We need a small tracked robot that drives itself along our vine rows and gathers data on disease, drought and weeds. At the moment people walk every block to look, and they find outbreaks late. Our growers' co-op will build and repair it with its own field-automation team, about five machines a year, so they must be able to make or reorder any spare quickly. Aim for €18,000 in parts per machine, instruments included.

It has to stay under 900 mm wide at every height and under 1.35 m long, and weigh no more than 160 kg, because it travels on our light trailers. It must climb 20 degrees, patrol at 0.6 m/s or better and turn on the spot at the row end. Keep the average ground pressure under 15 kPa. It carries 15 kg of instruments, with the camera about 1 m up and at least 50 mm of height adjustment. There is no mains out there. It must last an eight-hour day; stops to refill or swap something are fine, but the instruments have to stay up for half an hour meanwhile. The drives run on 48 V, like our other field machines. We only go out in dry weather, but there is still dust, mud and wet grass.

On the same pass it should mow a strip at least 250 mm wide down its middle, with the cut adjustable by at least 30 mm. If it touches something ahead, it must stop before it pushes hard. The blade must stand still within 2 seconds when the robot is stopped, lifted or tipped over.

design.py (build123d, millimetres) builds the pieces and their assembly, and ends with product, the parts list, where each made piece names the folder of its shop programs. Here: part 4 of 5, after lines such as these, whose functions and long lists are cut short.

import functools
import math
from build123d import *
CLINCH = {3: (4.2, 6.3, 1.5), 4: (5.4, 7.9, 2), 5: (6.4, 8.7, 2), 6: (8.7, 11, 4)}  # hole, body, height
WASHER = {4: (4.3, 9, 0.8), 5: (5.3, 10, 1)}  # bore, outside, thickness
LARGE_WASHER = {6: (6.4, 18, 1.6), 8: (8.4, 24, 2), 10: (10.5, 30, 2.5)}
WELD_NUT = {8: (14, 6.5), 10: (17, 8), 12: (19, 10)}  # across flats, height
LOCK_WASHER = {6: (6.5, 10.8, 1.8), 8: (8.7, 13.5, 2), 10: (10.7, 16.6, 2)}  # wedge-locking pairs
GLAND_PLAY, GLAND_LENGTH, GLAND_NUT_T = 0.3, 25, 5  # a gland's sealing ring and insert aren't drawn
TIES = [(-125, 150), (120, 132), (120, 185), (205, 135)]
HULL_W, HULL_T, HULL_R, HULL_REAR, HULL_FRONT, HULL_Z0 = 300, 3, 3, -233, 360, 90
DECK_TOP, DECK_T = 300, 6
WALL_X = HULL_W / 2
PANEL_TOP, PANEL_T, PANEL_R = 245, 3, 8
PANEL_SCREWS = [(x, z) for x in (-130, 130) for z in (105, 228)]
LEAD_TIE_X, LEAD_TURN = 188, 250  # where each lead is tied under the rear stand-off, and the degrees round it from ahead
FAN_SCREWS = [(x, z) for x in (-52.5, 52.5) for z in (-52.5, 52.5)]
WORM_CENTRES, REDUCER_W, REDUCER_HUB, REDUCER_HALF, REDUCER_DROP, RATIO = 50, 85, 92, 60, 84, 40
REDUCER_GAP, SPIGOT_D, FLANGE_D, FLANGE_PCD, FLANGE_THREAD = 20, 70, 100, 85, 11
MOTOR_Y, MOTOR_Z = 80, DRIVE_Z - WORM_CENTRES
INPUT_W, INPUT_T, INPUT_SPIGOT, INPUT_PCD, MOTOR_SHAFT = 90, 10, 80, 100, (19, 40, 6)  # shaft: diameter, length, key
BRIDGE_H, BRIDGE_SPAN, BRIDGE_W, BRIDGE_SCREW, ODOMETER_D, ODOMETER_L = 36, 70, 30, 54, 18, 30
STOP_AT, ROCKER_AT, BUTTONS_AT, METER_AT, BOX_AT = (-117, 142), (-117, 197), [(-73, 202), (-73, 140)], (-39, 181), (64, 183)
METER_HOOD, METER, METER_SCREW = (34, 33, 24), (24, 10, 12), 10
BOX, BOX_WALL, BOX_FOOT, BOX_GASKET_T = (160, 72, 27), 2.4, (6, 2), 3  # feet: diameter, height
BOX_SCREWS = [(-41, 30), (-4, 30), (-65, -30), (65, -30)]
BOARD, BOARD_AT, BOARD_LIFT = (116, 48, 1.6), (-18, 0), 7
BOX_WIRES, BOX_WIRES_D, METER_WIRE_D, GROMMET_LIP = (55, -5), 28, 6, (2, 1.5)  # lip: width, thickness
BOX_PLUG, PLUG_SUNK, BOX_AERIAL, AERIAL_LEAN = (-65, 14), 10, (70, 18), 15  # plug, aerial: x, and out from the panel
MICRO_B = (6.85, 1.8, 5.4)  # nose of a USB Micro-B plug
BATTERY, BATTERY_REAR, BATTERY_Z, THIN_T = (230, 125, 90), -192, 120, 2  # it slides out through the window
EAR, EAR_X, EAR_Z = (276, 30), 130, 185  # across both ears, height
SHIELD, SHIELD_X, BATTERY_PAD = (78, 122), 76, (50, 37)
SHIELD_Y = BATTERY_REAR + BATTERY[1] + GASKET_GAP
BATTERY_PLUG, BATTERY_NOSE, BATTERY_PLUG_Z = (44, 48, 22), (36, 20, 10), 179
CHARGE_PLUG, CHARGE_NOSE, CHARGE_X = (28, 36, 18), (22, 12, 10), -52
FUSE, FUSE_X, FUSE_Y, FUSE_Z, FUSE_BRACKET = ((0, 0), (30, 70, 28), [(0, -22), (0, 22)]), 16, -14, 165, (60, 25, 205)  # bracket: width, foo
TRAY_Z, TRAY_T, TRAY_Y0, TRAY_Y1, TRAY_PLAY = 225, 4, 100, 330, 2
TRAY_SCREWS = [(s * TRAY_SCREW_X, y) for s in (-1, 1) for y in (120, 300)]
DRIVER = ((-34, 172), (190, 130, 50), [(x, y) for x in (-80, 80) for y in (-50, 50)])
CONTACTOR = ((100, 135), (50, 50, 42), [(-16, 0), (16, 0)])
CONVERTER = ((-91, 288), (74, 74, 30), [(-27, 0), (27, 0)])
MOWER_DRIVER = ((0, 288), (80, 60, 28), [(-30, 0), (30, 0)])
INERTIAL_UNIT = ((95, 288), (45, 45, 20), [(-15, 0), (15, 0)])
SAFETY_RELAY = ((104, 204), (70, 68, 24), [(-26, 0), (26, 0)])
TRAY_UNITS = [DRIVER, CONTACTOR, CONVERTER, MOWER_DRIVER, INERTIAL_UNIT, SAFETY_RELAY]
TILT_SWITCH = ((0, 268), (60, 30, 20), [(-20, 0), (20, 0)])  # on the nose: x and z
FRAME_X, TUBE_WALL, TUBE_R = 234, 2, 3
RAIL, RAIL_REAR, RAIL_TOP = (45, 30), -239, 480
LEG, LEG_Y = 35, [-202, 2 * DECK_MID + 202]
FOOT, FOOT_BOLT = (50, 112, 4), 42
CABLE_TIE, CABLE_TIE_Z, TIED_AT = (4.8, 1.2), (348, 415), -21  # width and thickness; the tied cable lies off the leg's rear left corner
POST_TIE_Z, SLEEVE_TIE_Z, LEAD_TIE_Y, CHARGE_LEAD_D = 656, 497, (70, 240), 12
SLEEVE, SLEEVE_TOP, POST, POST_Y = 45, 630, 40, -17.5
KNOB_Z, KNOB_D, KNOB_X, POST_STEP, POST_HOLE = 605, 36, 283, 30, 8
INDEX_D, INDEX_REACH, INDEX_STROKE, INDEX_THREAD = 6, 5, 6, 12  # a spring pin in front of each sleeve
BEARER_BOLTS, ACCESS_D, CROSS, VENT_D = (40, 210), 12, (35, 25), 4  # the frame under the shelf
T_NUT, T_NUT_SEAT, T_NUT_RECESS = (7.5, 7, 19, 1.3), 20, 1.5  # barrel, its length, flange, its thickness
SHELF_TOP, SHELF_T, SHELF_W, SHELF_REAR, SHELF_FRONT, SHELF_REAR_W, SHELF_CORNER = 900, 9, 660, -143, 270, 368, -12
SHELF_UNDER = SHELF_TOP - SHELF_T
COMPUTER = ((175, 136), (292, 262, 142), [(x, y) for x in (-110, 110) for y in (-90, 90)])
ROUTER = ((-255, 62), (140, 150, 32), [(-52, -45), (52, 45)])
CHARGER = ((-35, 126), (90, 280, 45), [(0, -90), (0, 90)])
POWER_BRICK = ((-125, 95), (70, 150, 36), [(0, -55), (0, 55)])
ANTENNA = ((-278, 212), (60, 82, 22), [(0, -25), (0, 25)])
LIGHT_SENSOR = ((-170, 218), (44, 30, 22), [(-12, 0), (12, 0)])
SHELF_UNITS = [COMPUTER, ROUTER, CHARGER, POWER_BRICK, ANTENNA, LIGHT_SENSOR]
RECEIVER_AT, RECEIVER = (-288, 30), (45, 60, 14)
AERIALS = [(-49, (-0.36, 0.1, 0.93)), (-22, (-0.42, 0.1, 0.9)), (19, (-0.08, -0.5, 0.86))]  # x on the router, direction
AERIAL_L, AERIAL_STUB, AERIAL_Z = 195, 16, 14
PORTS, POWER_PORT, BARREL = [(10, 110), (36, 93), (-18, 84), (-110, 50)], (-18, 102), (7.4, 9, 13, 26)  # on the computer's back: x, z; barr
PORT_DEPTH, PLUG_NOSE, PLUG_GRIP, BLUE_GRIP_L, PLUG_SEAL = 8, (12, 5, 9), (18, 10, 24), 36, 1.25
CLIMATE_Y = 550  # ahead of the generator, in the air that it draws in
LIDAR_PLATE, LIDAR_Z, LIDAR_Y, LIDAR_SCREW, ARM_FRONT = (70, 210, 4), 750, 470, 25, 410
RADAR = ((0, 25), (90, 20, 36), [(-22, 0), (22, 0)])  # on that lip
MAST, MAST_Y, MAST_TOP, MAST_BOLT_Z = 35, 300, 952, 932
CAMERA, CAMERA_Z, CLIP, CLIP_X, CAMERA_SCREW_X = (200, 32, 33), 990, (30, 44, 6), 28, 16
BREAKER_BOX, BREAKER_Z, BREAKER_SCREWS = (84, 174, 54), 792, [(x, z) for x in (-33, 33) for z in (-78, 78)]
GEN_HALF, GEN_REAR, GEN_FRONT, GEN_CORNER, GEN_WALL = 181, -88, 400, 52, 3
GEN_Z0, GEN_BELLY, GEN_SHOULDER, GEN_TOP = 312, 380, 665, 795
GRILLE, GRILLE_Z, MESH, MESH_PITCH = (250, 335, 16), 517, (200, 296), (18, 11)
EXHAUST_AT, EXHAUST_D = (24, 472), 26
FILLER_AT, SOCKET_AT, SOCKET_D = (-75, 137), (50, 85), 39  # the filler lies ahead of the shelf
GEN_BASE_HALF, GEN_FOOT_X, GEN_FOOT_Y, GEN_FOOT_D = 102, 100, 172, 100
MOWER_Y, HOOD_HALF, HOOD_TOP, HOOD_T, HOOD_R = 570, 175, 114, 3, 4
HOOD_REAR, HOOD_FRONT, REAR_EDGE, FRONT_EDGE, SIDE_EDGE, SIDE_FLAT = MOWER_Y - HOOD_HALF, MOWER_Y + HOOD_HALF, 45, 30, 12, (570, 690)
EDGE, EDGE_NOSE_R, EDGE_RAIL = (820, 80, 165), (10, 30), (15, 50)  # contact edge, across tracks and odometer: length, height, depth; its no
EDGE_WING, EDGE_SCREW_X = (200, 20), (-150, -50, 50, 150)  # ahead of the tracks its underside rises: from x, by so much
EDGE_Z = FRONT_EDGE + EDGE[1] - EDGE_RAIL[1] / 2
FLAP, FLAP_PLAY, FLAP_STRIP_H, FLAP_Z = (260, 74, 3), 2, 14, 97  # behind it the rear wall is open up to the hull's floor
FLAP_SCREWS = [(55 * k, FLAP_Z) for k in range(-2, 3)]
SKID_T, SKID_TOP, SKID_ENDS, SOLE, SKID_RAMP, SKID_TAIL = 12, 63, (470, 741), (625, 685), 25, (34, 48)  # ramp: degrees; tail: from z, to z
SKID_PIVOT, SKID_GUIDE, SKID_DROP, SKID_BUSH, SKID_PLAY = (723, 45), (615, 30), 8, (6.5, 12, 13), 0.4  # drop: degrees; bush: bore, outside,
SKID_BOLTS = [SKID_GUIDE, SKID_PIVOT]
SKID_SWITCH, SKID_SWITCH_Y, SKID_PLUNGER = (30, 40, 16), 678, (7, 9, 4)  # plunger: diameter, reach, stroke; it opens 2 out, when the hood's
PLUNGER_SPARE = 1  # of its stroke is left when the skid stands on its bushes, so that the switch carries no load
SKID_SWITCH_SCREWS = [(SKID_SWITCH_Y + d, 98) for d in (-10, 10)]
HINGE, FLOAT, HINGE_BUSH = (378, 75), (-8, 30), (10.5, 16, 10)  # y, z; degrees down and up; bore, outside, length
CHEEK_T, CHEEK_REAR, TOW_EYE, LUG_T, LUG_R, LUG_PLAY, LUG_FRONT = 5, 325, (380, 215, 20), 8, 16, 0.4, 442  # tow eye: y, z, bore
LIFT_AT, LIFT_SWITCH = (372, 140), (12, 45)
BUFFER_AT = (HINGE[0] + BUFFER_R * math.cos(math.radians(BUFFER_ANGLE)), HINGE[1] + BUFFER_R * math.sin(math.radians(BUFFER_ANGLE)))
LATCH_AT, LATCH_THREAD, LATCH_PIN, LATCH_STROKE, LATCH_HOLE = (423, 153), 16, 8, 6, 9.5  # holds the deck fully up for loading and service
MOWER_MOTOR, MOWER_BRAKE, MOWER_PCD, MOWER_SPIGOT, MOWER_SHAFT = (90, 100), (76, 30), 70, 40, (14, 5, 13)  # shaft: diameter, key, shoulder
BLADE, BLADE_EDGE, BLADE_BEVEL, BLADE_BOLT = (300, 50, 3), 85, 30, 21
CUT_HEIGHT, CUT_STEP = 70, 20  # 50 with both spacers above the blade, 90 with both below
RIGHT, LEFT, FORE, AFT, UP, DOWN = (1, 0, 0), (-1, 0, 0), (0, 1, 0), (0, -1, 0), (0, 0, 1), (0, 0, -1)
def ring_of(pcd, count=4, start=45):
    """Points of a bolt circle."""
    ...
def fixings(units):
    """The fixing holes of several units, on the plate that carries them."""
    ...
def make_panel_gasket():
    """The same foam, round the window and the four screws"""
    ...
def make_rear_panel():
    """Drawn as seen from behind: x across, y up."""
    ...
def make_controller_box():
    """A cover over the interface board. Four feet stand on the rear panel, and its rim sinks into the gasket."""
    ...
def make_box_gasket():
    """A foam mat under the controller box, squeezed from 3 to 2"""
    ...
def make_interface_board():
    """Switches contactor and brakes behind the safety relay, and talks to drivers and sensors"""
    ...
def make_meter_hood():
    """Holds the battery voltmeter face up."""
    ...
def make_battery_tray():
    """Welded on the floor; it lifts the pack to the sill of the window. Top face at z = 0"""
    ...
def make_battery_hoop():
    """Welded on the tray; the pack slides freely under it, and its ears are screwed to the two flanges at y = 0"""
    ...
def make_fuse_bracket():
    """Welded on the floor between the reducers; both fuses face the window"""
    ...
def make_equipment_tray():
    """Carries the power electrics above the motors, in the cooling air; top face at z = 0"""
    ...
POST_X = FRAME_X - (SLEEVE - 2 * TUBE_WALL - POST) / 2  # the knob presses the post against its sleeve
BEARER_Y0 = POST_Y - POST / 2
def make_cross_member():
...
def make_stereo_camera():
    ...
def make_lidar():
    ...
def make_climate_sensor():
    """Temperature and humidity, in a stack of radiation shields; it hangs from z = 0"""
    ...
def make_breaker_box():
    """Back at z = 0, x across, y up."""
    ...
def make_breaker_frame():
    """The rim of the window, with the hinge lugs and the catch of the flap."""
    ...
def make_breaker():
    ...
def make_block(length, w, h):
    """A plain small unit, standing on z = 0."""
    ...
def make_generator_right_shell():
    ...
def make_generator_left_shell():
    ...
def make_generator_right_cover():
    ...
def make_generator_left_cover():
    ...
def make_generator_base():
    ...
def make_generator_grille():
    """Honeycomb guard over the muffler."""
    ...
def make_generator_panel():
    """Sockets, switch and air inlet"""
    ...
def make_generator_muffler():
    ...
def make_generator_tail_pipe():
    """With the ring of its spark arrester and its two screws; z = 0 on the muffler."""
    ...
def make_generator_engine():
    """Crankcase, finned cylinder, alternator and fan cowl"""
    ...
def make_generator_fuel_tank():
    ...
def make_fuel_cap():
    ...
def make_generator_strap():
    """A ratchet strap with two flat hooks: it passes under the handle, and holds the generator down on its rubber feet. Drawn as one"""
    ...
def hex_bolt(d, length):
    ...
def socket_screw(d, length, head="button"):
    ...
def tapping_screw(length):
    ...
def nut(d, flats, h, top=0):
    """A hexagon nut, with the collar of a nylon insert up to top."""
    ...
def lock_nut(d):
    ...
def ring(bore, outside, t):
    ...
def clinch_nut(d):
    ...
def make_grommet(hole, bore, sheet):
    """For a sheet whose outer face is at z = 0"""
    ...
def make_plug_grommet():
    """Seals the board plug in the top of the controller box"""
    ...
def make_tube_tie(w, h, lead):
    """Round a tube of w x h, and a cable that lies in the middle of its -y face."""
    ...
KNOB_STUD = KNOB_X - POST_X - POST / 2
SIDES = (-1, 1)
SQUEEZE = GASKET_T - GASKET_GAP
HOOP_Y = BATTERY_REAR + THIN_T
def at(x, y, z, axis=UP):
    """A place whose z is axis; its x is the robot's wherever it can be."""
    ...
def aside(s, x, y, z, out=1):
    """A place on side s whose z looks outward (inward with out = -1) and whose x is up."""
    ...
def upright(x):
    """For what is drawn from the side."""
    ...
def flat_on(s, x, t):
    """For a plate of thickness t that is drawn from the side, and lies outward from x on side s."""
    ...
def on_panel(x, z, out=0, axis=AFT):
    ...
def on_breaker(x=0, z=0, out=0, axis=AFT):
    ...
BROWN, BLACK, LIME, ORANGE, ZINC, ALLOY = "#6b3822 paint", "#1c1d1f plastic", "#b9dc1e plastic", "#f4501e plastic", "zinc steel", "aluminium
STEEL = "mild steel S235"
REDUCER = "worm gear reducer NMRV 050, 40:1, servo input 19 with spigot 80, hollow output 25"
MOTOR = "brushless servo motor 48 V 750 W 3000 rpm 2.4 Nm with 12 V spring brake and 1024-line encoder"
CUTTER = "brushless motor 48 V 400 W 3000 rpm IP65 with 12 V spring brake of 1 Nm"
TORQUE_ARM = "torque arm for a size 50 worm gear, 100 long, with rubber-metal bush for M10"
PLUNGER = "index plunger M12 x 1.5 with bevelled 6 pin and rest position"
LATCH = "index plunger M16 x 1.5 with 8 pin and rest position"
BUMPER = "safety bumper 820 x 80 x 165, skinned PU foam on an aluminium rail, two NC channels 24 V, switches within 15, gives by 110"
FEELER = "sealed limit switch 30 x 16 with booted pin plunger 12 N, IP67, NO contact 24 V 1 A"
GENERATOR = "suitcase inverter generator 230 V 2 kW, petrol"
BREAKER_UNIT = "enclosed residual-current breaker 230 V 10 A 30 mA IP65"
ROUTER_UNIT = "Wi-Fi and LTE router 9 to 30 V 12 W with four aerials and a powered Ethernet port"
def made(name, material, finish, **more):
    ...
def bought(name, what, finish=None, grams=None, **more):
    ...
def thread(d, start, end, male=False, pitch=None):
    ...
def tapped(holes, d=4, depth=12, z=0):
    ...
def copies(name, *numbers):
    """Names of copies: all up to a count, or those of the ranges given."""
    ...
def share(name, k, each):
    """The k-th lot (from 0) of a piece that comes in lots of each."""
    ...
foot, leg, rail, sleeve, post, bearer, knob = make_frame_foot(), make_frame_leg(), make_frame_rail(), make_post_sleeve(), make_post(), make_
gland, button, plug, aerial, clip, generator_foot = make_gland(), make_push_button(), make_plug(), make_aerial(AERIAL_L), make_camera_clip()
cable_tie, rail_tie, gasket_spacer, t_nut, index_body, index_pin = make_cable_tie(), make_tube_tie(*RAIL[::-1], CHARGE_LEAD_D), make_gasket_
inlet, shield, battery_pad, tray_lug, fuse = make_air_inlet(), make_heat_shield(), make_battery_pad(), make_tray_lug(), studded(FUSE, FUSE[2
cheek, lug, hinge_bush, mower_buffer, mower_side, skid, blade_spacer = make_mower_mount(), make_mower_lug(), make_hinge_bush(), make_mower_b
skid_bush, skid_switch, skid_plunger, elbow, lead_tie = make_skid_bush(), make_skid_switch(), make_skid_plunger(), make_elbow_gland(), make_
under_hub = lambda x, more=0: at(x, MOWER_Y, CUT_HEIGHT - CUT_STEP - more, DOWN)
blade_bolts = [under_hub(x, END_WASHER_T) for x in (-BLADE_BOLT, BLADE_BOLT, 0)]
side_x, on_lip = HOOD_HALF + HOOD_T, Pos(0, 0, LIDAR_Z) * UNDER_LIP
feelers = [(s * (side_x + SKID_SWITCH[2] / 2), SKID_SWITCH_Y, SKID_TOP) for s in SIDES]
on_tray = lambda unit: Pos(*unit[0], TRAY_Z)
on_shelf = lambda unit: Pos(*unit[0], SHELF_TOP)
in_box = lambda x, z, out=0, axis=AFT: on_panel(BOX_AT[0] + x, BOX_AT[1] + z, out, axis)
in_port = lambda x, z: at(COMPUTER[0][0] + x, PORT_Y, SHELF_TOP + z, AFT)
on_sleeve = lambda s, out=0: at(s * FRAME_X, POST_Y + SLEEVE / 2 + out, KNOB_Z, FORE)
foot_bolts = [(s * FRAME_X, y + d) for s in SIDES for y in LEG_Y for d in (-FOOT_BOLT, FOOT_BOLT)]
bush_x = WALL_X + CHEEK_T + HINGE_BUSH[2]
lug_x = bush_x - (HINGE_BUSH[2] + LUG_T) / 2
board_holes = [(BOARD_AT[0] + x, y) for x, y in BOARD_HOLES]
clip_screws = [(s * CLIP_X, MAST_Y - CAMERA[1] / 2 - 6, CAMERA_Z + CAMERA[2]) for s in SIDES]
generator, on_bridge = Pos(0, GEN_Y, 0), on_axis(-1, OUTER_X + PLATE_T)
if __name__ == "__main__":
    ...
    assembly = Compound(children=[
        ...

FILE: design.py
        *[upright(s * LEAD_TIE_X) * Pos(*TIES[0]) * Rot(0, 0, LEAD_TURN) * lead_tie for s in SIDES],  # Lead tie

        Pos(0, 0, BATTERY_Z) * make_battery_tray(),  # Battery tray-1
        Pos(0, HOOP_Y, BATTERY_Z) * make_battery_hoop(),  # Battery hoop-1
        *[at(s * EAR_X, HOOP_Y + THIN_T, EAR_Z, FORE) * clinch_nut(5) for s in SIDES],  # Hoop clinch nut
        *[at(s * SHIELD_X, SHIELD_Y + THIN_T, HULL_Z0 + HULL_T, AFT) * shield for s in SIDES],  # Heat shield
        *[at(s * SHIELD_X, SHIELD_Y + SQUEEZE / 2, EAR_Z, AFT) * battery_pad for s in SIDES],  # Battery pad
        Pos(0, BATTERY_REAR, BATTERY_Z) * make_battery(),  # Battery-1
        *[at(s * EAR_X, BATTERY_REAR, EAR_Z, AFT) * socket_screw(5, 8) for s in SIDES],  # Battery screw
        at(0, BATTERY_REAR, BATTERY_PLUG_Z, AFT) * make_battery_plug(),  # Battery plug-1
        at(CHARGE_X, BATTERY_REAR, BATTERY_PLUG_Z, AFT) * make_battery_plug(CHARGE_PLUG, CHARGE_NOSE),  # Charge plug-1
        Location() * make_fuse_bracket(),  # Fuse bracket-1
        at(FUSE_X, FUSE_Y, FUSE_Z, AFT) * fuse,  # Main fuse-1
        at(-FUSE_X, FUSE_Y, FUSE_Z, AFT) * fuse,  # Charge fuse-1
        *[at(s * FUSE_X + x, FUSE_Y + HULL_T, FUSE_Z + z, FORE) * socket_screw(4, 12) for s in SIDES for x, z in FUSE[2]],  # Fuse screw
        Pos(0, 0, TRAY_Z) * make_equipment_tray(),  # Equipment tray-1
        *[Pos(s * (WALL_X - HULL_T), y, TRAY_Z - TRAY_T) * Rot(0, 0, 90 + 90 * s) * tray_lug for s in SIDES for _, y in TRAY_SCREWS[:2]],  # Tray lug
        *[Pos(x, y, TRAY_Z) * socket_screw(5, 10) for x, y in TRAY_SCREWS],  # Tray screw
        on_tray(DRIVER) * finned(DRIVER, 18, 6),  # Motor driver-1
        on_tray(CONTACTOR) * studded(CONTACTOR, [(-13, 0), (13, 0)]),  # Contactor-1
        on_tray(CONVERTER) * finned(CONVERTER, 8, 4),  # Converter-1
        on_tray(MOWER_DRIVER) * finned(MOWER_DRIVER, 9, 3),  # Mower driver-1
        on_tray(INERTIAL_UNIT) * casing(INERTIAL_UNIT),  # Inertial unit-1
        on_tray(SAFETY_RELAY) * casing(SAFETY_RELAY),  # Safety relay-1
        *[at(x, y, TRAY_Z - TRAY_T, DOWN) * socket_screw(4, 12) for x, y in fixings(TRAY_UNITS)],  # Equipment screw
        at(0, HULL_FRONT, TILT_SWITCH[0][1], FORE) * casing(TILT_SWITCH, 6, 3),  # Tilt switch-1
        *[at(x, HULL_FRONT - HULL_T, z, AFT) * socket_screw(4, 12) for x, z in fixings([TILT_SWITCH])],  # Tilt switch screw

        at(0, HULL_REAR + SQUEEZE / 2, 0, AFT) * make_panel_gasket(),  # Panel gasket-1
        on_panel(0, 0, -PANEL_T) * make_rear_panel(),  # Rear panel-1
        *[on_panel(x, z) * ring(*WASHER[5]) for x, z in PANEL_SCREWS],  # Panel sealing washer
        *[on_panel(x, z, WASHER[5][2]) * socket_screw(5, 12) for x, z in PANEL_SCREWS],  # Panel screw
        on_panel(*STOP_AT) * make_stop_button(),  # Stop button-1
        on_panel(*STOP_AT, -PANEL_T) * make_stop_contacts(),  # Stop contacts-1
        on_panel(*ROCKER_AT) * make_rocker_switch(),  # Main switch-1
        *[on_panel(x, z) * button for x, z in BUTTONS_AT],  # Push button
        *[on_panel(x, z, -PANEL_T, FORE) * nut(12, 15, 3) for x, z in BUTTONS_AT],  # Button nut
        on_panel(*METER_AT) * make_grommet(METER_WIRE_D, 2, PANEL_T),  # Small grommet-1
        in_box(*BOX_WIRES) * make_grommet(BOX_WIRES_D, BOX_WIRES_D - 2.5, PANEL_T),  # Large grommet-1
        on_panel(*METER_AT) * make_meter_hood(),  # Meter hood-1
        on_panel(*METER_AT, METER_HOOD[2] / 2) * Pos(0, METER_HOOD[1] / 2 - METER[1] / 2, -METER[2] / 2) * make_block(*METER),  # Voltmeter-1
        *[on_panel(METER_AT[0] + s * METER_SCREW, METER_AT[1] - 6, -PANEL_T, FORE) * tapping_screw(9.5) for s in SIDES],  # Hood screw
        *[in_box(x, z, -PANEL_T) * ring(3, CLINCH[3][0], BOARD_LIFT + PANEL_T) for x, z in board_holes],  # Board standoff
        in_box(*BOARD_AT, BOARD_LIFT) * make_interface_board(),  # Interface board-1
        *[in_box(x, z, BOARD_LIFT + BOARD[2]) * socket_screw(3, 6) for x, z in board_holes],  # Board screw
        *[in_box(x, z, -PANEL_T, FORE) * clinch_nut(3) for x, z in BOX_SCREWS],  # Box clinch nut
        in_box(0, 0, (BOX_FOOT[1] - BOX_GASKET_T) / 2) * make_box_gasket(),  # Box gasket-1
        in_box(0, 0) * make_controller_box(),  # Controller box-1
        in_box(BOX_PLUG[0], BOX[1] / 2, BOX_PLUG[1], UP) * make_plug_grommet(),  # Plug grommet-1
        *[in_box(x, z, BOX[2] - 2) * socket_screw(3, 30, "cap") for x, z in BOX_SCREWS],  # Box screw
        in_box(BOX_AERIAL[0], BOX[1] / 2, BOX_AERIAL[1], UP) * make_remote_aerial(),  # Remote aerial-1
        in_box(BOX_PLUG[0], BOX[1] / 2 - PLUG_SUNK, BOX_PLUG[1], UP) * make_plug(BLUE_GRIP_L, MICRO_B),  # Board plug-1

        generator * make_generator_left_shell(),  # Generator left shell-1
        generator * make_generator_right_shell(),  # Generator right shell-1
        generator * make_generator_left_cover(),  # Generator left cover-1
        generator * make_generator_right_cover(),  # Generator right cover-1
        generator * make_generator_base(),  # Generator base-1
        at(0, GEN_REAR - 4, GRILLE_Z, AFT) * make_generator_grille(),  # Generator grille-1
        Pos(0, GEN_FRONT + 4, GRILLE_Z) * Rot(90, 180, 0) * make_generator_panel(),  # Generator panel-1
        generator * make_generator_muffler(),  # Generator muffler-1
        at(EXHAUST_AT[0], GEN_REAR + 30, EXHAUST_AT[1], AFT) * make_generator_tail_pipe(),  # Generator tail pipe-1
        generator * make_generator_engine(),  # Generator engine-1
        generator * make_generator_fuel_tank(),  # Generator fuel tank-1
        generator * Pos(*FILLER_AT, GEN_TOP + 2) * make_fuel_cap(),  # Generator fuel cap-1
        generator * Pos(0, 170, GEN_Z0 + 18) * make_block(180, 60, 170),  # Generator inverter-1
        *[generator * Pos(s * GEN_FOOT_X, e * GEN_FOOT_Y, DECK_TOP) * generator_foot for s in SIDES for e in SIDES],  # Generator foot
        generator * make_generator_strap(),  # Generator strap-1
        at(-SOCKET_AT[0], GEN_FRONT + 1, GRILLE_Z + SOCKET_AT[1], FORE) * make_mains_plug(),  # Mains plug-1

        *[Pos(s * FRAME_X, y, DECK_TOP) * foot for s in SIDES for y in LEG_Y],  # Frame foot
        *[Pos(s * FRAME_X, y, DECK_TOP + FOOT[2]) * leg for s in SIDES for y in LEG_Y],  # Frame leg
        *[at(s * FRAME_X, RAIL_REAR, RAIL_TOP - RAIL[1] / 2, FORE) * rail for s in SIDES],  # Frame rail
        *[Pos(s * FRAME_X, POST_Y, RAIL_TOP) * Rot(0, 0, 45 - 45 * s) * sleeve for s in SIDES],  # Post sleeve
        *[aside(s, FRAME_X + SLEEVE / 2, POST_Y, KNOB_Z) * nut(8, *WELD_NUT[8]) for s in SIDES],  # Weld nut
        *[on_sleeve(s) * nut(INDEX_THREAD, *WELD_NUT[INDEX_THREAD]) for s in SIDES],  # Index weld nut
        *[on_sleeve(s, WELD_NUT[INDEX_THREAD][1]) * index_body for s in SIDES],  # Index body
        *[on_sleeve(s, WELD_NUT[INDEX_THREAD][1]) * index_pin for s in SIDES],  # Index pin
        *[Pos(x, y, DECK_TOP + FOOT[2]) * ring(*LARGE_WASHER[8]) for x, y in foot_bolts],  # Foot washer
        *[Pos(x, y, DECK_TOP + FOOT[2] + LARGE_WASHER[8][2]) * hex_bolt(8, 25) for x, y in foot_bolts],  # Foot bolt
        *[at(x, y, DECK_TOP - DECK_T, DOWN) * lock_nut(8) for x, y in foot_bolts],  # Foot nut
        *[Pos(-FRAME_X, LEG_Y[0], z) * cable_tie for z in CABLE_TIE_Z],  # Cable tie
        *[at(-FRAME_X, y, RAIL_TOP - RAIL[1] / 2, FORE) * Rot(0, 0, 90) * rail_tie for y in LEAD_TIE_Y],  # Rail tie
        Pos(FRAME_X, POST_Y, SLEEVE_TIE_Z) * make_tube_tie(SLEEVE, SLEEVE, 4.4),  # Sleeve tie-1
        Pos(POST_X, POST_Y, POST_TIE_Z) * make_tube_tie(POST, POST, 4.4),  # Post tie-1
        *[Pos(s * POST_X, POST_Y, RAIL_TOP) * post for s in SIDES],  # Post
        *[aside(s, KNOB_X, POST_Y, KNOB_Z) * knob for s in SIDES],  # Knob
        *[at(s * POST_X, BEARER_Y0, SHELF_UNDER - POST / 2, FORE) * bearer for s in SIDES],  # Shelf bearer
        Pos(0, SHELF_FRONT - CROSS[0] / 2, SHELF_UNDER - CROSS[1] / 2) * upright(0) * make_cross_member(),  # Cross member-1
        at(0, SHELF_FRONT, SHELF_UNDER - CROSS[1] / 2, FORE) * make_sensor_arm(),  # Sensor arm-1
        Pos(0, ARM_FRONT - CROSS[1] / 2, LIDAR_Z) * make_sensor_drop(),  # Sensor drop-1
        on_breaker(out=-THIN_T) * make_backplate(),  # Backplate-1
        *[on_breaker(x, z, -THIN_T, FORE) * clinch_nut(4) for x, z in BREAKER_SCREWS],  # Backplate clinch nut
        on_breaker() * make_breaker_box(),  # Breaker box-1
        on_breaker(0, -4, BREAKER_BOX[2] - 40) * make_breaker(),  # Breaker-1
        on_breaker(0, -4, BREAKER_BOX[2]) * make_breaker_frame(),  # Breaker frame-1
        on_breaker(0, -4, BREAKER_BOX[2] + 10) * make_block(62, 74, 2),  # Breaker flap-1
        *[on_breaker(x, z, BREAKER_BOX[2] - 5) * socket_screw(4, 55, "cap") for x, z in BREAKER_SCREWS],  # Breaker screw

        Pos(0, 0, SHELF_TOP) * make_shelf(),  # Shelf-1
        *[at(x, y, SHELF_UNDER - TUBE_WALL, DOWN) * socket_screw(6, 10, "cap") for x, y in SHELF_BOLTS],  # Shelf screw
        *[Pos(x, y, SHELF_TOP - T_NUT_RECESS) * t_nut for x, y in SHELF_BOLTS],  # Shelf nut
        Pos(0, 0, LIDAR_Z) * make_sensor_bracket(),  # Sensor bracket-1
        Pos(0, LIDAR_Y, LIDAR_Z) * make_lidar(),  # Lidar-1
        *[at(0, LIDAR_Y + s * LIDAR_SCREW, LIDAR_Z - LIDAR_PLATE[2], DOWN) * socket_screw(6, 12) for s in SIDES],  # Lidar screw
        Pos(0, MAST_Y, SHELF_UNDER) * make_mast(),  # Mast-1
        Pos(0, MAST_Y, MAST_TOP) * make_camera_head(),  # Camera head-1
        at(-MAST / 2, MAST_Y, MAST_BOLT_Z, LEFT) * socket_screw(6, 45, "cap"),  # Mast bolt-1
        at(MAST / 2, MAST_Y, MAST_BOLT_Z, RIGHT) * lock_nut(6),  # Mast nut-1
        Pos(0, MAST_Y, CAMERA_Z) * make_stereo_camera(),  # Stereo camera-1
        *[at(s * CAMERA_SCREW_X, MAST_Y - CAMERA[1] / 2 - 12, CAMERA_Z + CAMERA[2] / 2, AFT) * socket_screw(3, 20, "cap") for s in SIDES],  # Camera screw
        *[Pos(p) * clip for p in clip_screws],  # Camera clip
        *[Pos(p) * Pos(0, 0, CLIP[2]) * tapping_screw(16) for p in clip_screws],  # Clip screw
        on_shelf(COMPUTER) * make_computer(),  # Computer-1
        in_port(*PORTS[0]) * plug,  # White plug-1
        in_port(*PORTS[1]) * make_plug(BLUE_GRIP_L),  # Blue plug-1
        *[in_port(*port) * plug for port in PORTS[2:]],  # Black plug
        in_port(*POWER_PORT) * make_power_plug(),  # Power plug-1
        on_shelf(ROUTER) * make_router(),  # Router-1
        *[on_shelf(ROUTER) * at(x, -ROUTER[1][1] / 2 - AERIAL_STUB, AERIAL_Z, way) * aerial for x, way in AERIALS],  # Router aerial
        on_shelf(ROUTER) * at(-ROUTER[1][0] / 2 - AERIAL_STUB, 20, 24, (-1, 0, 0.05)) * make_aerial(85),  # Short aerial-1

        Pos(*RECEIVER_AT, SHELF_TOP + ROUTER[1][2]) * casing(((0, 0), RECEIVER, [])),  # Satellite receiver-1
        on_shelf(ANTENNA) * casing(ANTENNA, 22, 9),  # Satellite antenna-1
        on_shelf(CHARGER) * casing(CHARGER, 8, 5),  # Charger-1
        on_shelf(POWER_BRICK) * casing(POWER_BRICK, 8, 5),  # Power supply-1
        on_shelf(LIGHT_SENSOR) * casing(LIGHT_SENSOR, 12, 8),  # Light sensor-1
        *[at(x, y, SHELF_UNDER, DOWN) * ring(*WASHER[4]) for x, y in fixings(SHELF_UNITS)],  # Instrument washer
        *[at(x, y, SHELF_UNDER - WASHER[4][2], DOWN) * socket_screw(4, 20) for x, y in fixings(SHELF_UNITS)],  # Instrument screw
        Pos(0, CLIMATE_Y, LIDAR_Z - LIDAR_PLATE[2]) * make_climate_sensor(),  # Climate sensor-1
        Pos(0, CLIMATE_Y, LIDAR_Z) * socket_screw(4, 12),  # Climate screw-1
        on_lip * at(*RADAR[0], 0, DOWN) * casing(RADAR, 6, 3),  # Radar-1
        *[on_lip * Pos(x, y, LIDAR_PLATE[2]) * socket_screw(4, 12) for x, y in fixings([RADAR])],  # Radar screw

        *[flat_on(s, WALL_X, CHEEK_T) * cheek for s in SIDES],  # Mower mount
        *[aside(s, WALL_X + CHEEK_T, *pin) * hinge_bush for pin in (HINGE, BUFFER_AT) for s in SIDES],  # Hinge bush
        *[aside(s, bush_x, *pin) * ring(*LARGE_WASHER[10]) for pin in (HINGE, BUFFER_AT) for s in SIDES],  # Hinge washer
        *[aside(s, bush_x + LARGE_WASHER[10][2], *HINGE) * hex_bolt(10, 35) for s in SIDES],  # Hinge bolt
        *[aside(s, WALL_X, *HINGE, -1) * lock_nut(10) for s in SIDES],  # Hinge nut
        *[aside(s, WALL_X + CHEEK_T, *BUFFER_AT) * mower_buffer for s in SIDES],  # Mower buffer
        *[aside(s, bush_x + LARGE_WASHER[10][2], *BUFFER_AT) * hex_bolt(10, 30) for s in SIDES],  # Buffer bolt
        *[aside(s, WALL_X - HULL_T, *BUFFER_AT, -1) * nut(10, *WELD_NUT[10]) for s in SIDES],  # Buffer weld nut
        aside(1, WALL_X + CHEEK_T, *LIFT_AT) * make_lift_switch(),  # Lift switch-1
        aside(1, WALL_X, *LIFT_AT, -1) * nut(LIFT_SWITCH[0], 17, 4),  # Lift switch nut-1
        Location() * make_mower_hood(),  # Mower hood-1
        *[flat_on(s, HOOD_HALF, HOOD_T) * mower_side for s in SIDES],  # Mower side
        *[flat_on(s, lug_x, LUG_T) * lug for s in SIDES],  # Mower lug
        aside(-1, lug_x + LUG_T, *LATCH_AT) * make_latch_body(),  # Latch body-1
        aside(-1, lug_x + LUG_T, *LATCH_AT) * make_latch_pin(),  # Latch pin-1
        at(0, HOOD_REAR, 0, AFT) * make_mower_flap(),  # Mower flap-1
        at(0, HOOD_REAR - FLAP[2], 0, AFT) * make_flap_strip(),  # Flap strip-1
        *[at(x, HOOD_REAR + HOOD_T, z, FORE) * clinch_nut(4) for x, z in FLAP_SCREWS],  # Flap clinch nut
        *[at(x, HOOD_REAR - FLAP[2] - THIN_T, z, AFT) * socket_screw(4, 12) for x, z in FLAP_SCREWS],  # Flap screw
        *[flat_on(s, side_x + (SKID_BUSH[2] - SKID_T) / 2, SKID_T) * skid for s in SIDES],  # Skid
        *[aside(s, side_x, y, z) * skid_bush for s in SIDES for y, z in SKID_BOLTS],  # Skid bush
        *[aside(s, HOOD_HALF, y, z, -1) * socket_screw(6, 30) for s in SIDES for y, z in SKID_BOLTS],  # Skid bolt
        *[aside(s, side_x + SKID_BUSH[2], y, z) * ring(*LARGE_WASHER[6]) for s in SIDES for y, z in SKID_BOLTS],  # Skid washer
        *[aside(s, side_x + SKID_BUSH[2] + LARGE_WASHER[6][2], y, z) * lock_nut(6) for s in SIDES for y, z in SKID_BOLTS],  # Skid nut
        *[Pos(p) * skid_switch for p in feelers],  # Skid switch
        *[Pos(p) * skid_plunger for p in feelers],  # Skid plunger
        *[aside(s, HOOD_HALF, y, z, -1) * clinch_nut(4) for s in SIDES for y, z in SKID_SWITCH_SCREWS],  # Side clinch nut
        *[aside(s, side_x + SKID_SWITCH[2], y, z) * socket_screw(4, 25, "cap") for s in SIDES for y, z in SKID_SWITCH_SCREWS],  # Skid switch screw
        Pos(0, HOOD_FRONT, FRONT_EDGE) * make_contact_edge(),  # Contact edge-1
        at(0, HOOD_FRONT, EDGE_Z, FORE) * make_edge_rail(),  # Edge rail-1
        *[at(x, HOOD_FRONT - HOOD_T, EDGE_Z, AFT) * socket_screw(6, 12) for x in EDGE_SCREW_X],  # Edge screw
        Pos(0, MOWER_Y, HOOD_TOP) * make_mower_motor(),  # Mower motor-1
        Pos(0, MOWER_Y, HOOD_TOP + MOWER_MOTOR[1]) * make_mower_brake(),  # Mower brake-1
        Pos(0, MOWER_Y, HOOD_TOP) * make_mower_rotor(),  # Mower rotor-1
        *[at(x, MOWER_Y + y, HOOD_TOP - HOOD_T, DOWN) * socket_screw(6, 12) for x, y in ring_of(MOWER_PCD)],  # Mower motor screw
        at(0, MOWER_Y, HOOD_TOP - MOWER_SHAFT[2], DOWN) * make_blade_hub(),  # Blade hub-1
        *[at(0, MOWER_Y, z, DOWN) * blade_spacer for z in (CUT_HEIGHT + BLADE[2] + CUT_STEP, CUT_HEIGHT)],  # Blade spacer
        Pos(0, MOWER_Y, CUT_HEIGHT) * make_blade(),  # Blade-1
        under_hub(0) * make_hub_washer(),  # Hub washer-1
        *[place * ring(*LOCK_WASHER[6]) for place in blade_bolts],  # Blade lock washer
        *[place * Pos(0, 0, LOCK_WASHER[6][2]) * hex_bolt(6, 55) for place in blade_bolts[:2]],  # Blade bolt
        blade_bolts[2] * Pos(0, 0, LOCK_WASHER[6][2]) * hex_bolt(6, 20),  # Hub bolt-1
    ])

    pieces = {}
    for entry in [
        *[made(name, STEEL, BROWN) for name in ("Hull tub", "Hull tail", "Hull nose", "Hull rim", "Inner track plate", "Outer track plate", "Tension anchor", "Frame foot", "Frame leg", "Frame rail", "Post sleeve", "Post",
                                                "Shelf bearer", "Cross member", "Sensor arm", "Sensor drop", "Backplate", "Sensor bracket", "Mast", "Rear rib", "Middle rib", "Front rib", "Battery tray", "Battery hoop",
                                                "Heat shield", "Fuse bracket", "Tray lug", "Torque pad", "Mower mount")],
        *[made(name, "aluminium 5052-H32", BROWN) for name in ("Deck", "Rear panel", "Mower hood", "Mower side", "Mower lug")],
        *[made(name, STEEL, ZINC) for name in ("Gasket spacer", "Slide block", "End washer", "Odometer bridge", "Flap strip")],
        *[made(name, "steel C45", ZINC) for name in ("Wheel axle", "Idler axle", "Sprocket", "Sprocket hub", "Blade hub", "Hinge bush", "Skid bush")],
        *[made(name, "aluminium 6061-T6", ALLOY) for name in ("Frame tie", "Bearing housing", "Blade spacer")],
        made("Stand-off", "aluminium 6061-T6", "#1f2022 paint"), made("Equipment tray", "aluminium 5052-H32", ALLOY), made("Skid", "acetal (POM)", BLACK),
        made("Drive shaft", "alloy steel 42CrMo4", ZINC), made("Blade", "wear steel 450 HB", "blackened steel"), made("Wheel", "PA6", "#2a2b2d plastic"),
        *[made(name, "foam", "black foam") for name in ("Deck gasket", "Panel gasket", "Box gasket", "Battery pad")], made("Shelf", "plywood", "#f3ebdd paint"),
        made("Controller box", "PA12", BLACK), made("Camera head", "PA12", BLACK), made("Camera clip", "PETG", "#e0343c plastic"), made("Meter hood", "PETG", "#5fd23c plastic"),
        made("Interface board", "FR4", "green"), made("Hub washer", "structural steel S355", ZINC), *[made(name, "rubber EPDM", "black rubber") for name in ("Mower flap", "Mower buffer")],
        bought("Track", "rubber track 150 x 60 x 24, with steel cords and forged steel cores", "#26272a rubber", 6500, material="rubber NR"),
        bought("Reducer case", REDUCER, "#3f6396 paint", 2300, material="aluminium A380", threads=[
            *[thread(8, (s * REDUCER_W / 2, y, z), (s * (REDUCER_W / 2 - FLANGE_THREAD), y, z)) for s in SIDES for y, z in ring_of(FLANGE_PCD)],
            *[thread(6, (x, MOTOR_Y, z - WORM_CENTRES), (x, MOTOR_Y - INPUT_T, z - WORM_CENTRES)) for x, z in ring_of(INPUT_PCD)]]),
        bought("Worm", REDUCER, "steel", 450), bought("Worm wheel", REDUCER, "bronze", 750),
        bought("Drive motor", MOTOR, "#232427 paint", 2200), bought("Drive rotor", MOTOR, "steel", 800), bought("Motor brake", MOTOR, ZINC, 650), bought("Motor encoder", MOTOR, BLACK, 100),
        bought("Mower motor", CUTTER, "#232427 paint", 1700, threads=tapped(ring_of(MOWER_PCD), 6, 14)), bought("Mower rotor", CUTTER, "steel", 600, threads=tapped([(0, 0)], 6, 20, -MOWER_SHAFT_L)),
        bought("Mower brake", CUTTER, ZINC, 400), bought("Torque arm", TORQUE_ARM, ZINC, 220), bought("Torque bush", TORQUE_ARM, "black rubber", 35),
        *[bought(f"Wheel bearing {which} ring", "sealed ball bearing 6204-2RS, 20 x 47 x 14", "steel", grams) for which, grams in (("inner", 36), ("outer", 70))],
        *[bought(f"Shaft bearing {which} ring", "sealed self-aligning ball bearing 2205-2RS, 25 x 52 x 18", "steel", grams) for which, grams in (("inner", 55), ("outer", 105))],
        bought("Seal sleeve", "hardened and ground inner ring IR 25 x 30 x 26.5", "steel", 45),
        bought("Shaft seal", "double-lip shaft seal 30 x 47 x 7", "black rubber", 15, material="rubber NBR"), bought("Key", "parallel key DIN 6885 A 8 x 7 x 45", "steel", 19),
        bought("Wheel shim", "support washer DIN 988 20 x 28 x 2", "steel", 5), bought("Hub shim", "spacer ring 25 x 32 x 2", "steel", 5),
        bought("Odometer magnet", "MAGNET 6x3"),  # magnetised across its diameter, which the stock size doesn't say
        bought("Odometer", "magnetic angle encoder 12 V, M18 x 1", ORANGE, 60, threads=[thread(ODOMETER_D, (0, 0, 0), (0, 0, -ODOMETER_L), True, 1)]),
        bought("Odometer nut", "sensor nut M18 x 1", ZINC, 7, threads=[thread(ODOMETER_D, (0, 0, 0), (0, 0, 4), pitch=1)]),
        bought("Battery", "lithium-ion battery 48 V 20 Ah, 60 A (100 A for 10 s), with separate 30 A charge port, protection board, thermistor and switch input", "#27477a plastic", 5200),
        bought("Battery plug", "keyed battery plug 110 A with four signal contacts", "#6a6d70 plastic", 90), bought("Mains plug", "earthed mains plug CEE 7/7 16 A IP44", BLACK, 60),
        bought("Motor driver", "two-channel brushless motor driver 48 V 2 x 50 A, RS-485, with enable and forward-enable inputs", "#1f2022 paint", 1100, threads=tapped(DRIVER[2])),
        bought("Contactor", "contactor 48 V 100 A with precharge, coil 12 V", BLACK, 350, threads=tapped(CONTACTOR[2])),
        bought("Main fuse", "fuse block 58 V with 80 A fuse, fused taps of 10, 5 and 1 A, and a minus bar", BLACK, 120, threads=tapped(FUSE[2])),
        bought("Charge fuse", "fuse block 58 V with 40 A fuse", BLACK, 90, threads=tapped(FUSE[2])), bought("Charge plug", "keyed charge plug 50 A", "#b0251c plastic", 35),
        bought("Safety relay", "configurable two-channel safety relay 12 V, 20 ms, with monitored reset and two groups of NO contacts 6 A", "#e6c619 plastic", 180, threads=tapped(SAFETY_RELAY[2])),
        bought("Contact edge", BUMPER, "black rubber", 830), bought("Edge rail", BUMPER, ALLOY, 700, threads=tapped([(x, 0) for x in EDGE_SCREW_X], 6, EDGE_RAIL[0] - 2)),
        bought("Skid switch", FEELER, "#3f6396 paint", 55), bought("Skid plunger", FEELER, "stainless steel", 5),
        bought("Tilt switch", "inclination switch 12 V 1 A, IP67, opens beyond 25 degrees", BLACK, 60, threads=tapped(TILT_SWITCH[2])),
        bought("Latch body", LATCH, ZINC, 35, threads=[thread(LATCH_THREAD, (0, 0, 0), (0, 0, -LUG_T), True, 1.5)]), bought("Latch pin", LATCH, BLACK, 25),
        bought("Lift switch", "inductive switch M12 x 1, 12 V, PNP, 4 mm on any metal", "chrome", 25, threads=[thread(LIFT_SWITCH[0], (0, 0, 0), (0, 0, -35), True, 1)]),
        bought("Lift switch nut", "sensor nut M12 x 1", ZINC, 3, threads=[thread(LIFT_SWITCH[0], (0, 0, 0), (0, 0, 4), pitch=1)]),
        bought("Fan", "fan 120 x 38, 12 V 18 W, 250 m3/h free, IP55", BLACK, 330, threads=tapped(FAN_SCREWS)), bought("Fan outlet", "louvred outlet guard for a 120 fan", BLACK, 45),
        bought("Air inlet", "snap-in louvred vent with filter mat, IP54, for an 88 x 48 cut-out", BLACK, 35, material="PA6"),
        bought("Converter", "DC-DC converter 48 V to 12 V 10 A", ALLOY, 280, threads=tapped(CONVERTER[2])),
        bought("Mower driver", "brushless motor driver 48 V 20 A with its own fuse, RS-485", "#1f2022 paint", 200, threads=tapped(MOWER_DRIVER[2])),
        bought("Inertial unit", "inertial measurement unit 12 V, RS-485", "#d9661f paint", 60, threads=tapped(INERTIAL_UNIT[2])),
        bought("Radar", "radar sensor 77 GHz 3 W, 100 x 50 degrees, powered over Ethernet", BLACK, 120, threads=tapped(RADAR[2])),
        bought("Stop button", "emergency stop head 40, twist release, for a 22.3 hole", "#e3242b plastic", 30, threads=[thread(22, (0, 0, 0), (0, 0, -14), True, 1)]),
        bought("Stop contacts", "contact block 2 NC 24 V 6 A with ring nut", BLACK, 40, threads=[thread(22, (0, 0, 0), (0, 0, -13), pitch=1)]),
        bought("Main switch", "sealed snap-in rocker switch 22 x 30, 60 V 10 A", BLACK, 18, material="PA6"),
        bought("Push button", "vandal-proof push button 12 mm, 24 V 2 A", "chrome", 12, threads=[thread(12, (0, 0, 0), (0, 0, -14), True, 1)]),
        bought("Button nut", "panel nut M12 x 1", ZINC, 2, threads=[thread(12, (0, 0, 0), (0, 0, 3), pitch=1)]),
        bought("Voltmeter", "LED voltmeter module 5 to 60 V", "#0c3a24 plastic", 5),
        bought("Remote aerial", "remote-control receiver 2.4 GHz 5 V with rod aerial", "#20208c plastic", 25),
        bought("Blue plug", "USB plug", "#2b8be6 plastic", 10), bought("White plug", "network plug", "white plastic", 10), bought("Black plug", "USB plug", BLACK, 10),
        bought("Board plug", "USB Micro-B plug", "#2b8be6 plastic", 8), bought("Power plug", "DC barrel plug 7.4 x 5.0, 20 V 17 A", BLACK, 14),
        bought("Generator left shell", GENERATOR, LIME, 1100), bought("Generator right shell", GENERATOR, LIME, 1100),
        bought("Generator left cover", GENERATOR, ORANGE, 250), bought("Generator right cover", GENERATOR, ORANGE, 250),
        bought("Generator base", GENERATOR, BLACK, 1000), bought("Generator strap", "ratchet strap 25 mm with two flat hooks", "black fabric", 300, material="fabric"),
        bought("Generator grille", GENERATOR, BLACK, 300), bought("Generator panel", GENERATOR, BLACK, 500), bought("Generator muffler", GENERATOR, "#151515 paint", 1300),
        bought("Generator tail pipe", GENERATOR, "stainless steel", 100),
        bought("Generator engine", GENERATOR, ALLOY, 11000), bought("Generator fuel tank", GENERATOR, BLACK, 700), bought("Generator fuel cap", GENERATOR, BLACK, 60),
        bought("Generator inverter", GENERATOR, ALLOY, 1600), bought("Generator foot", GENERATOR, ORANGE, 60),
        bought("Knob", "ball knob 36 with stud M8", BLACK, 55, threads=[thread(8, (0, 0, -KNOB_D / 2), (0, 0, -KNOB_STUD), True)]),
        *[bought(name, "weld nut DIN 929 M8", "steel", 6, material=STEEL, threads=tapped([(0, 0)], 8, WELD_NUT[8][1])) for name in ("Weld nut", "Housing weld nut")],
        bought("Buffer weld nut", "weld nut DIN 929 M10", "steel", 10, material=STEEL, threads=tapped([(0, 0)], 10, WELD_NUT[10][1])),
        bought("Index weld nut", "weld nut DIN 929 M12 x 1.5", "steel", 14, material=STEEL, threads=[thread(INDEX_THREAD, (0, 0, 0), (0, 0, WELD_NUT[INDEX_THREAD][1]), pitch=1.5)]),
        bought("Index body", PLUNGER, ZINC, 20, threads=[thread(INDEX_THREAD, (0, 0, 0), (0, 0, -WELD_NUT[INDEX_THREAD][1]), True, 1.5)]), bought("Index pin", PLUNGER, BLACK, 15),
        bought("Shelf nut", "four-prong T-nut M6", ZINC, 4, threads=[thread(6, (0, 0, -T_NUT[1]), (0, 0, T_NUT[3]))]),
        bought("Breaker box", BREAKER_UNIT, "#c4c7c8 plastic", 250), bought("Breaker", BREAKER_UNIT, "#dfe6ee plastic", 200),
        bought("Breaker frame", BREAKER_UNIT, "#3c3f40 plastic", 25), bought("Breaker flap", BREAKER_UNIT, "clear", 12),
        bought("Computer", "small-form computer with graphics card, 19 V 330 W", "#2b2d31 plastic", 4100, threads=tapped(COMPUTER[2])),
        bought("Router", ROUTER_UNIT, BLACK, 400, threads=tapped(ROUTER[2])), bought("Router aerial", ROUTER_UNIT, BLACK, 20), bought("Short aerial", ROUTER_UNIT, BLACK, 10),
        bought("Satellite receiver", "RTK satellite receiver 5 V, USB", "#3f78b5 plastic", 40),
        bought("Satellite antenna", "multi-band satellite antenna", BLACK, 170, threads=tapped(ANTENNA[2])),
        bought("Charger", "chassis-mount battery charger 230 V to 54.6 V 30 A, fan-cooled, double insulated", BLACK, 1800, threads=tapped(CHARGER[2])),
        bought("Power supply", "chassis-mount DC-DC converter 48 V to 19 V 360 W, isolated", BLACK, 550, threads=tapped(POWER_BRICK[2])),
        bought("Stereo camera", "stereo camera 5 V, USB", "#2b2d31 paint", 170, threads=[thread(3, (s * CAMERA_SCREW_X, -CAMERA[1] / 2, CAMERA[2] / 2), (s * CAMERA_SCREW_X, 10 - CAMERA[1] / 2, CAMERA[2] / 2)) for s in SIDES]),
        bought("Lidar", "16-beam lidar 9 to 32 V 8 W, Ethernet", "#8a9096 paint", 830, threads=tapped([(0, -25), (0, 25)], 6)),
        bought("Light sensor", "daylight sensor 5 V, USB", BLACK, 40, threads=tapped(LIGHT_SENSOR[2])),
        bought("Climate sensor", "temperature and humidity sensor 5 V, USB", "white plastic", 110, threads=tapped([(0, 0)], 4, -12)),
        bought("Gland", "GLAND M16", BLACK), bought("Gland nut", "gland locknut M16 x 1.5", BLACK, 2, threads=[thread(16, (0, 0, 0), (0, 0, GLAND_NUT_T), pitch=1.5)]),
        bought("Elbow gland", "90 degree cable gland M16 x 1.5", BLACK, 12, threads=[thread(16, (0, 0, 0), (0, 0, -8), True, 1.5)]),
        bought("Charge gland", "cable gland M20 x 1.5", BLACK, 12, threads=[thread(20, (0, 0, 0), (0, 0, -8), True, 1.5)]),
        bought("Charge gland nut", "gland locknut M20 x 1.5", BLACK, 3, threads=[thread(20, (0, 0, 0), (0, 0, GLAND_NUT_T), pitch=1.5)]),
        bought("Small grommet", "rubber grommet for a 6 hole", "black rubber", 1, material="rubber EPDM"), bought("Large grommet", "rubber grommet for a 28 hole", "black rubber", 3, material="rubber EPDM"),
        bought("Plate grommet", "rubber grommet for a 9 hole", "black rubber", 1, material="rubber EPDM"), bought("Plug grommet", "oval rubber grommet 20.5 x 12.5", "black rubber", 1, material="rubber EPDM"),
        bought("Tolerance ring", "corrugated tolerance ring 47 x 49 x 14", "stainless steel", 5), bought("Earth lug", "serrated ring terminal M5", ZINC, 0.5),
        *[bought(f"{use} lock washer", f"wedge-locking washer pair M{d}", ZINC, grams) for use, d, grams in (("Sprocket", 8, 1.2), ("End", 10, 1.9), ("Blade", 6, 0.7))],
        *[bought(name, "cable tie 4.8 x 200", finish, 1, material="PA6") for name, finish in (("Cable tie", "white plastic"), ("Sleeve tie", "white plastic"), ("Lead tie", "white plastic"), ("Post tie", BLACK), ("Rail tie", BLACK))],
        *[bought(f"{use} washer", f"large washer ISO 7093 M{d}", ZINC, grams) for use, d, grams in (("Foot", 8, 6), ("Axle", 10, 12), ("Hinge", 10, 12), ("Skid", 6, 3))],
        bought("Deck screw", "ISO10642 M6x20", BROWN), bought("Panel screw", "ISO7380 M5x12", ZINC), bought("Box screw", "ISO4762 M3x30", ZINC),
        *[bought(name, size) for size, names in {
            "CLINCH M3": ["Box clinch nut"], "CLINCH M4": ["Backplate clinch nut", "Flap clinch nut", "Side clinch nut"], "CLINCH M5": ["Panel clinch nut", "Hoop clinch nut"], "CLINCH M6": ["Rim clinch nut"], "STUD M5x16": ["Earth stud"],
            "STANDOFF M3x10": ["Board standoff"], "ISO7089 M4": ["Instrument washer"], "NYLON M5": ["Panel sealing washer"], "ISO4032 M12": ["Tension locknut"],
            "ISO7040 M5": ["Earth nut"], "ISO7040 M6": ["Mast nut", "Skid nut"], "ISO7040 M8": ["Housing nut", "Foot nut"], "ISO7040 M10": ["Torque nut", "Hinge nut"],
            "ISO4017 M6x20": ["Hub bolt"], "ISO4017 M6x55": ["Blade bolt"], "ISO4017 M8x12": ["Arm bolt"], "ISO4017 M8x20": ["Sprocket bolt"], "ISO4017 M8x25": ["Housing bolt", "Foot bolt"],
            "ISO4017 M10x20": ["Tie bolt", "Axle bolt"], "ISO4017 M10x25": ["End bolt"], "ISO4017 M10x30": ["Buffer bolt"], "ISO4017 M10x35": ["Idler bolt", "Hinge bolt"], "ISO4017 M10x45": ["Torque bolt"], "ISO4017 M10x100": ["Frame bolt"],
            "ISO4017 M12x80": ["Tension screw"],
            "ISO4762 M3x20": ["Camera screw"], "ISO4762 M4x25": ["Skid switch screw"], "ISO4762 M4x55": ["Breaker screw"], "ISO4762 M6x10": ["Shelf screw"], "ISO4762 M6x20": ["Motor screw"], "ISO4762 M6x45": ["Mast bolt"], "ISO4762 M8x20": ["Housing screw"],
            "ISO7380 M3x6": ["Board screw"], "ISO7380 M4x6": ["Bridge screw"], "ISO7380 M4x12": ["Radar screw", "Tilt switch screw", "Flap screw", "Fuse screw", "Equipment screw", "Climate screw"],
            "ISO7380 M4x20": ["Instrument screw", "Fan screw"], "ISO7380 M5x8": ["Battery screw"], "ISO7380 M5x10": ["Tray screw"],
            "ISO7380 M6x12": ["Lidar screw", "Mower motor screw", "Edge screw"], "ISO7380 M6x30": ["Skid bolt"], "TAPPING 2.9x9.5": ["Hood screw"], "TAPPING 2.9x16": ["Clip screw"]}.items() for name in names],
    ]:
        pieces.update(entry)

    bodies = {"frame": ["Hull tub-1"],
              "mower deck": [*[f"{name}-1" for name in ("Mower hood", "Contact edge", "Edge rail", "Mower motor", "Mower brake", "Mower flap", "Flap strip", "Latch body")],
                             *[copy for count, names in ((2, ("Mower side", "Mower lug", "Skid switch")), (5, ("Flap screw", "Flap clinch nut")),
                                                         (4, ("Skid bush", "Skid bolt", "Skid washer", "Skid nut", "Skid switch screw", "Side clinch nut", "Edge screw", "Mower motor screw")))
                               for name in names for copy in copies(name, count)]],
              "mower latch": ["Latch pin-1"],
              "blade": ["Mower rotor-1", "Blade hub-1", "Blade-1", "Hub washer-1", "Hub bolt-1", *copies("Blade spacer", 2), *copies("Blade bolt", 2), *copies("Blade lock washer", 3)]}
    joints = [{"name": "mower float", "type": "hinge", "on": "frame", "moves": "mower deck", "at": [0, *HINGE], "axis": RIGHT, "range": list(FLOAT), "holds_by": "load"},
              {"name": "mower", "type": "hinge", "on": "mower deck", "moves": "blade", "at": [0, MOWER_Y, HOOD_TOP], "axis": DOWN},
              {"name": "mower latch", "type": "slide", "on": "mower deck", "moves": "mower latch", "at": [-lug_x, *LATCH_AT], "axis": RIGHT, "range": [0, LATCH_STROKE], "after": {"mower float": FLOAT[1]}}]
    # Blade, hub and rotor have 0.003 kg m2: the brake's 1 Nm stops them from 3000 rpm in a second.
    drives = [{"joint": "mower", "by": ["Mower motor-1", "Mower rotor-1"], "rated": 1.27, "peak": 2.5, "speed": 18000, "brake": True}]
    couples, stops = [], [{"joint": "mower float", "at": end, "between": ["Mower lug-1", "Mower buffer-1"]} for end in FLOAT]
    stops += [{"joint": "mower latch", "at": end, "between": ["Latch pin-1", "Latch body-1"]} for end in (0, LATCH_STROKE)]
    followers = []
    for k, (s, name) in enumerate(zip(SIDES, ("left", "right")), 1):  # the ground holds a skid up; it drops when the deck is raised
        shoe, feeler = f"{name} skid", f"{name} skid plunger"
        bodies[shoe], bodies[feeler] = [f"Skid-{k}"], [f"Skid plunger-{k}"]
        joints += [{"name": shoe, "type": "hinge", "on": "mower deck", "moves": shoe, "at": [s * side_x, *SKID_PIVOT], "axis": RIGHT, "range": [0, SKID_DROP], "after": {"mower float": FLOAT[1]}, "holds_by": "load"},
                   {"name": feeler, "type": "slide", "on": "mower deck", "moves": feeler, "at": feelers[k - 1], "axis": DOWN, "range": [-PLUNGER_SPARE, SKID_PLUNGER[2] - PLUNGER_SPARE]}]
        stops += [{"joint": shoe, "at": end, "between": [f"Skid-{k}", f"Skid bush-{2 * k - 1}"]} for end in (0, SKID_DROP)]
        followers.append({"joint": feeler, "between": [f"Skid plunger-{k}", f"Skid-{k}"], "toward": 1})
    ribs = [[f"{which} rib-{k}" for which in ("Rear", "Middle", "Front")] for k in (1, 2)]
    on_tub = [copy for name, count in (("Heat shield", 2), ("Tray lug", 4), ("Torque pad", 2), ("Mower mount", 2), ("Housing weld nut", 8), ("Buffer weld nut", 2)) for copy in copies(name, count)]
    joins = [
        # fillet welds, MIG; the seams of hull and hood are continuous
        *[[name, "Hull tub-1", "weld"] for name in ("Hull tail-1", "Hull nose-1", "Hull rim-1", "Battery tray-1", "Fuse bracket-1", *ribs[0], *ribs[1], *on_tub)],
        ["Hull rim-1", "Hull nose-1", "weld"], ["Hull rim-1", "Hull tail-1", "weld"], *[[name, "Battery tray-1", "weld"] for name in ("Battery hoop-1", *copies("Heat shield", 2))],
        ["Backplate-1", "Post-1", "weld"], *[[name, "Sensor arm-1", "weld"] for name in ("Cross member-1", "Mast-1", "Sensor drop-1")], ["Sensor bracket-1", "Sensor drop-1", "weld"],
        *[[name, "Mower hood-1", "weld"] for name in (*copies("Mower side", 2), *copies("Mower lug", 2))],
        *[[name, "Mower hood-1", "press"] for name in copies("Flap clinch nut", 5)], *[[name, f"Mower side-{k + 1}", "press"] for k in (0, 1) for name in share("Side clinch nut", k, 2)],
        *[[name, sheet, "press"] for piece, count, sheet in (("Rim clinch nut", 8, "Hull rim-1"), ("Hoop clinch nut", 2, "Battery hoop-1"), ("Panel clinch nut", 4, "Hull tail-1"), ("Box clinch nut", 4, "Rear panel-1"),
                                                             ("Board standoff", 4, "Rear panel-1"), ("Backplate clinch nut", 4, "Backplate-1"), ("Shelf nut", 4, "Shelf-1")) for name in copies(piece, count)],
        ["Earth stud-1", "Deck-1", "press"], ["Earth stud-2", "Backplate-1", "press"],
        *[[name, "Computer-1", "press"] for name in ("Blue plug-1", "White plug-1", "Power plug-1", *copies("Black plug", 2))], ["Board plug-1", "Plug grommet-1", "press"],
        ["Battery plug-1", "Battery-1", "press"], ["Charge plug-1", "Battery-1", "press"], ["Mains plug-1", "Generator panel-1", "press"],
        ["Plug grommet-1", "Controller box-1", "snap"], ["Plate grommet-1", "Inner track plate-1", "snap"], ["Plate grommet-2", "Outer track plate-1", "snap"], *[[name, "Hull tub-1", "snap"] for name in copies("Air inlet", 2)],
        *[[name, "Rear panel-1", "snap"] for name in ("Main switch-1", "Small grommet-1", "Large grommet-1")], ["Voltmeter-1", "Meter hood-1", "glue"], ["Remote aerial-1", "Controller box-1", "glue"],
        *[[name, "Frame leg-1", "tie"] for name in copies("Cable tie", 2)], *[[name, "Frame rail-1", "tie"] for name in copies("Rail tie", 2)], ["Sleeve tie-1", "Post sleeve-2", "tie"], ["Post tie-1", "Post-2", "tie"],
        *[[f"Lead tie-{k + 1}", share("Stand-off", k, len(TIES))[0], "tie"] for k in (0, 1)],
        *[["Generator strap-1", name, "tie"] for name in ("Deck-1", "Generator left shell-1", "Generator right shell-1")],
        ["Satellite receiver-1", "Router-1", "glue"], *[[f"Battery pad-{k}", f"Heat shield-{k}", "glue"] for k in (1, 2)], ["Odometer magnet-1", "End bolt-2", "glue"],
    ]
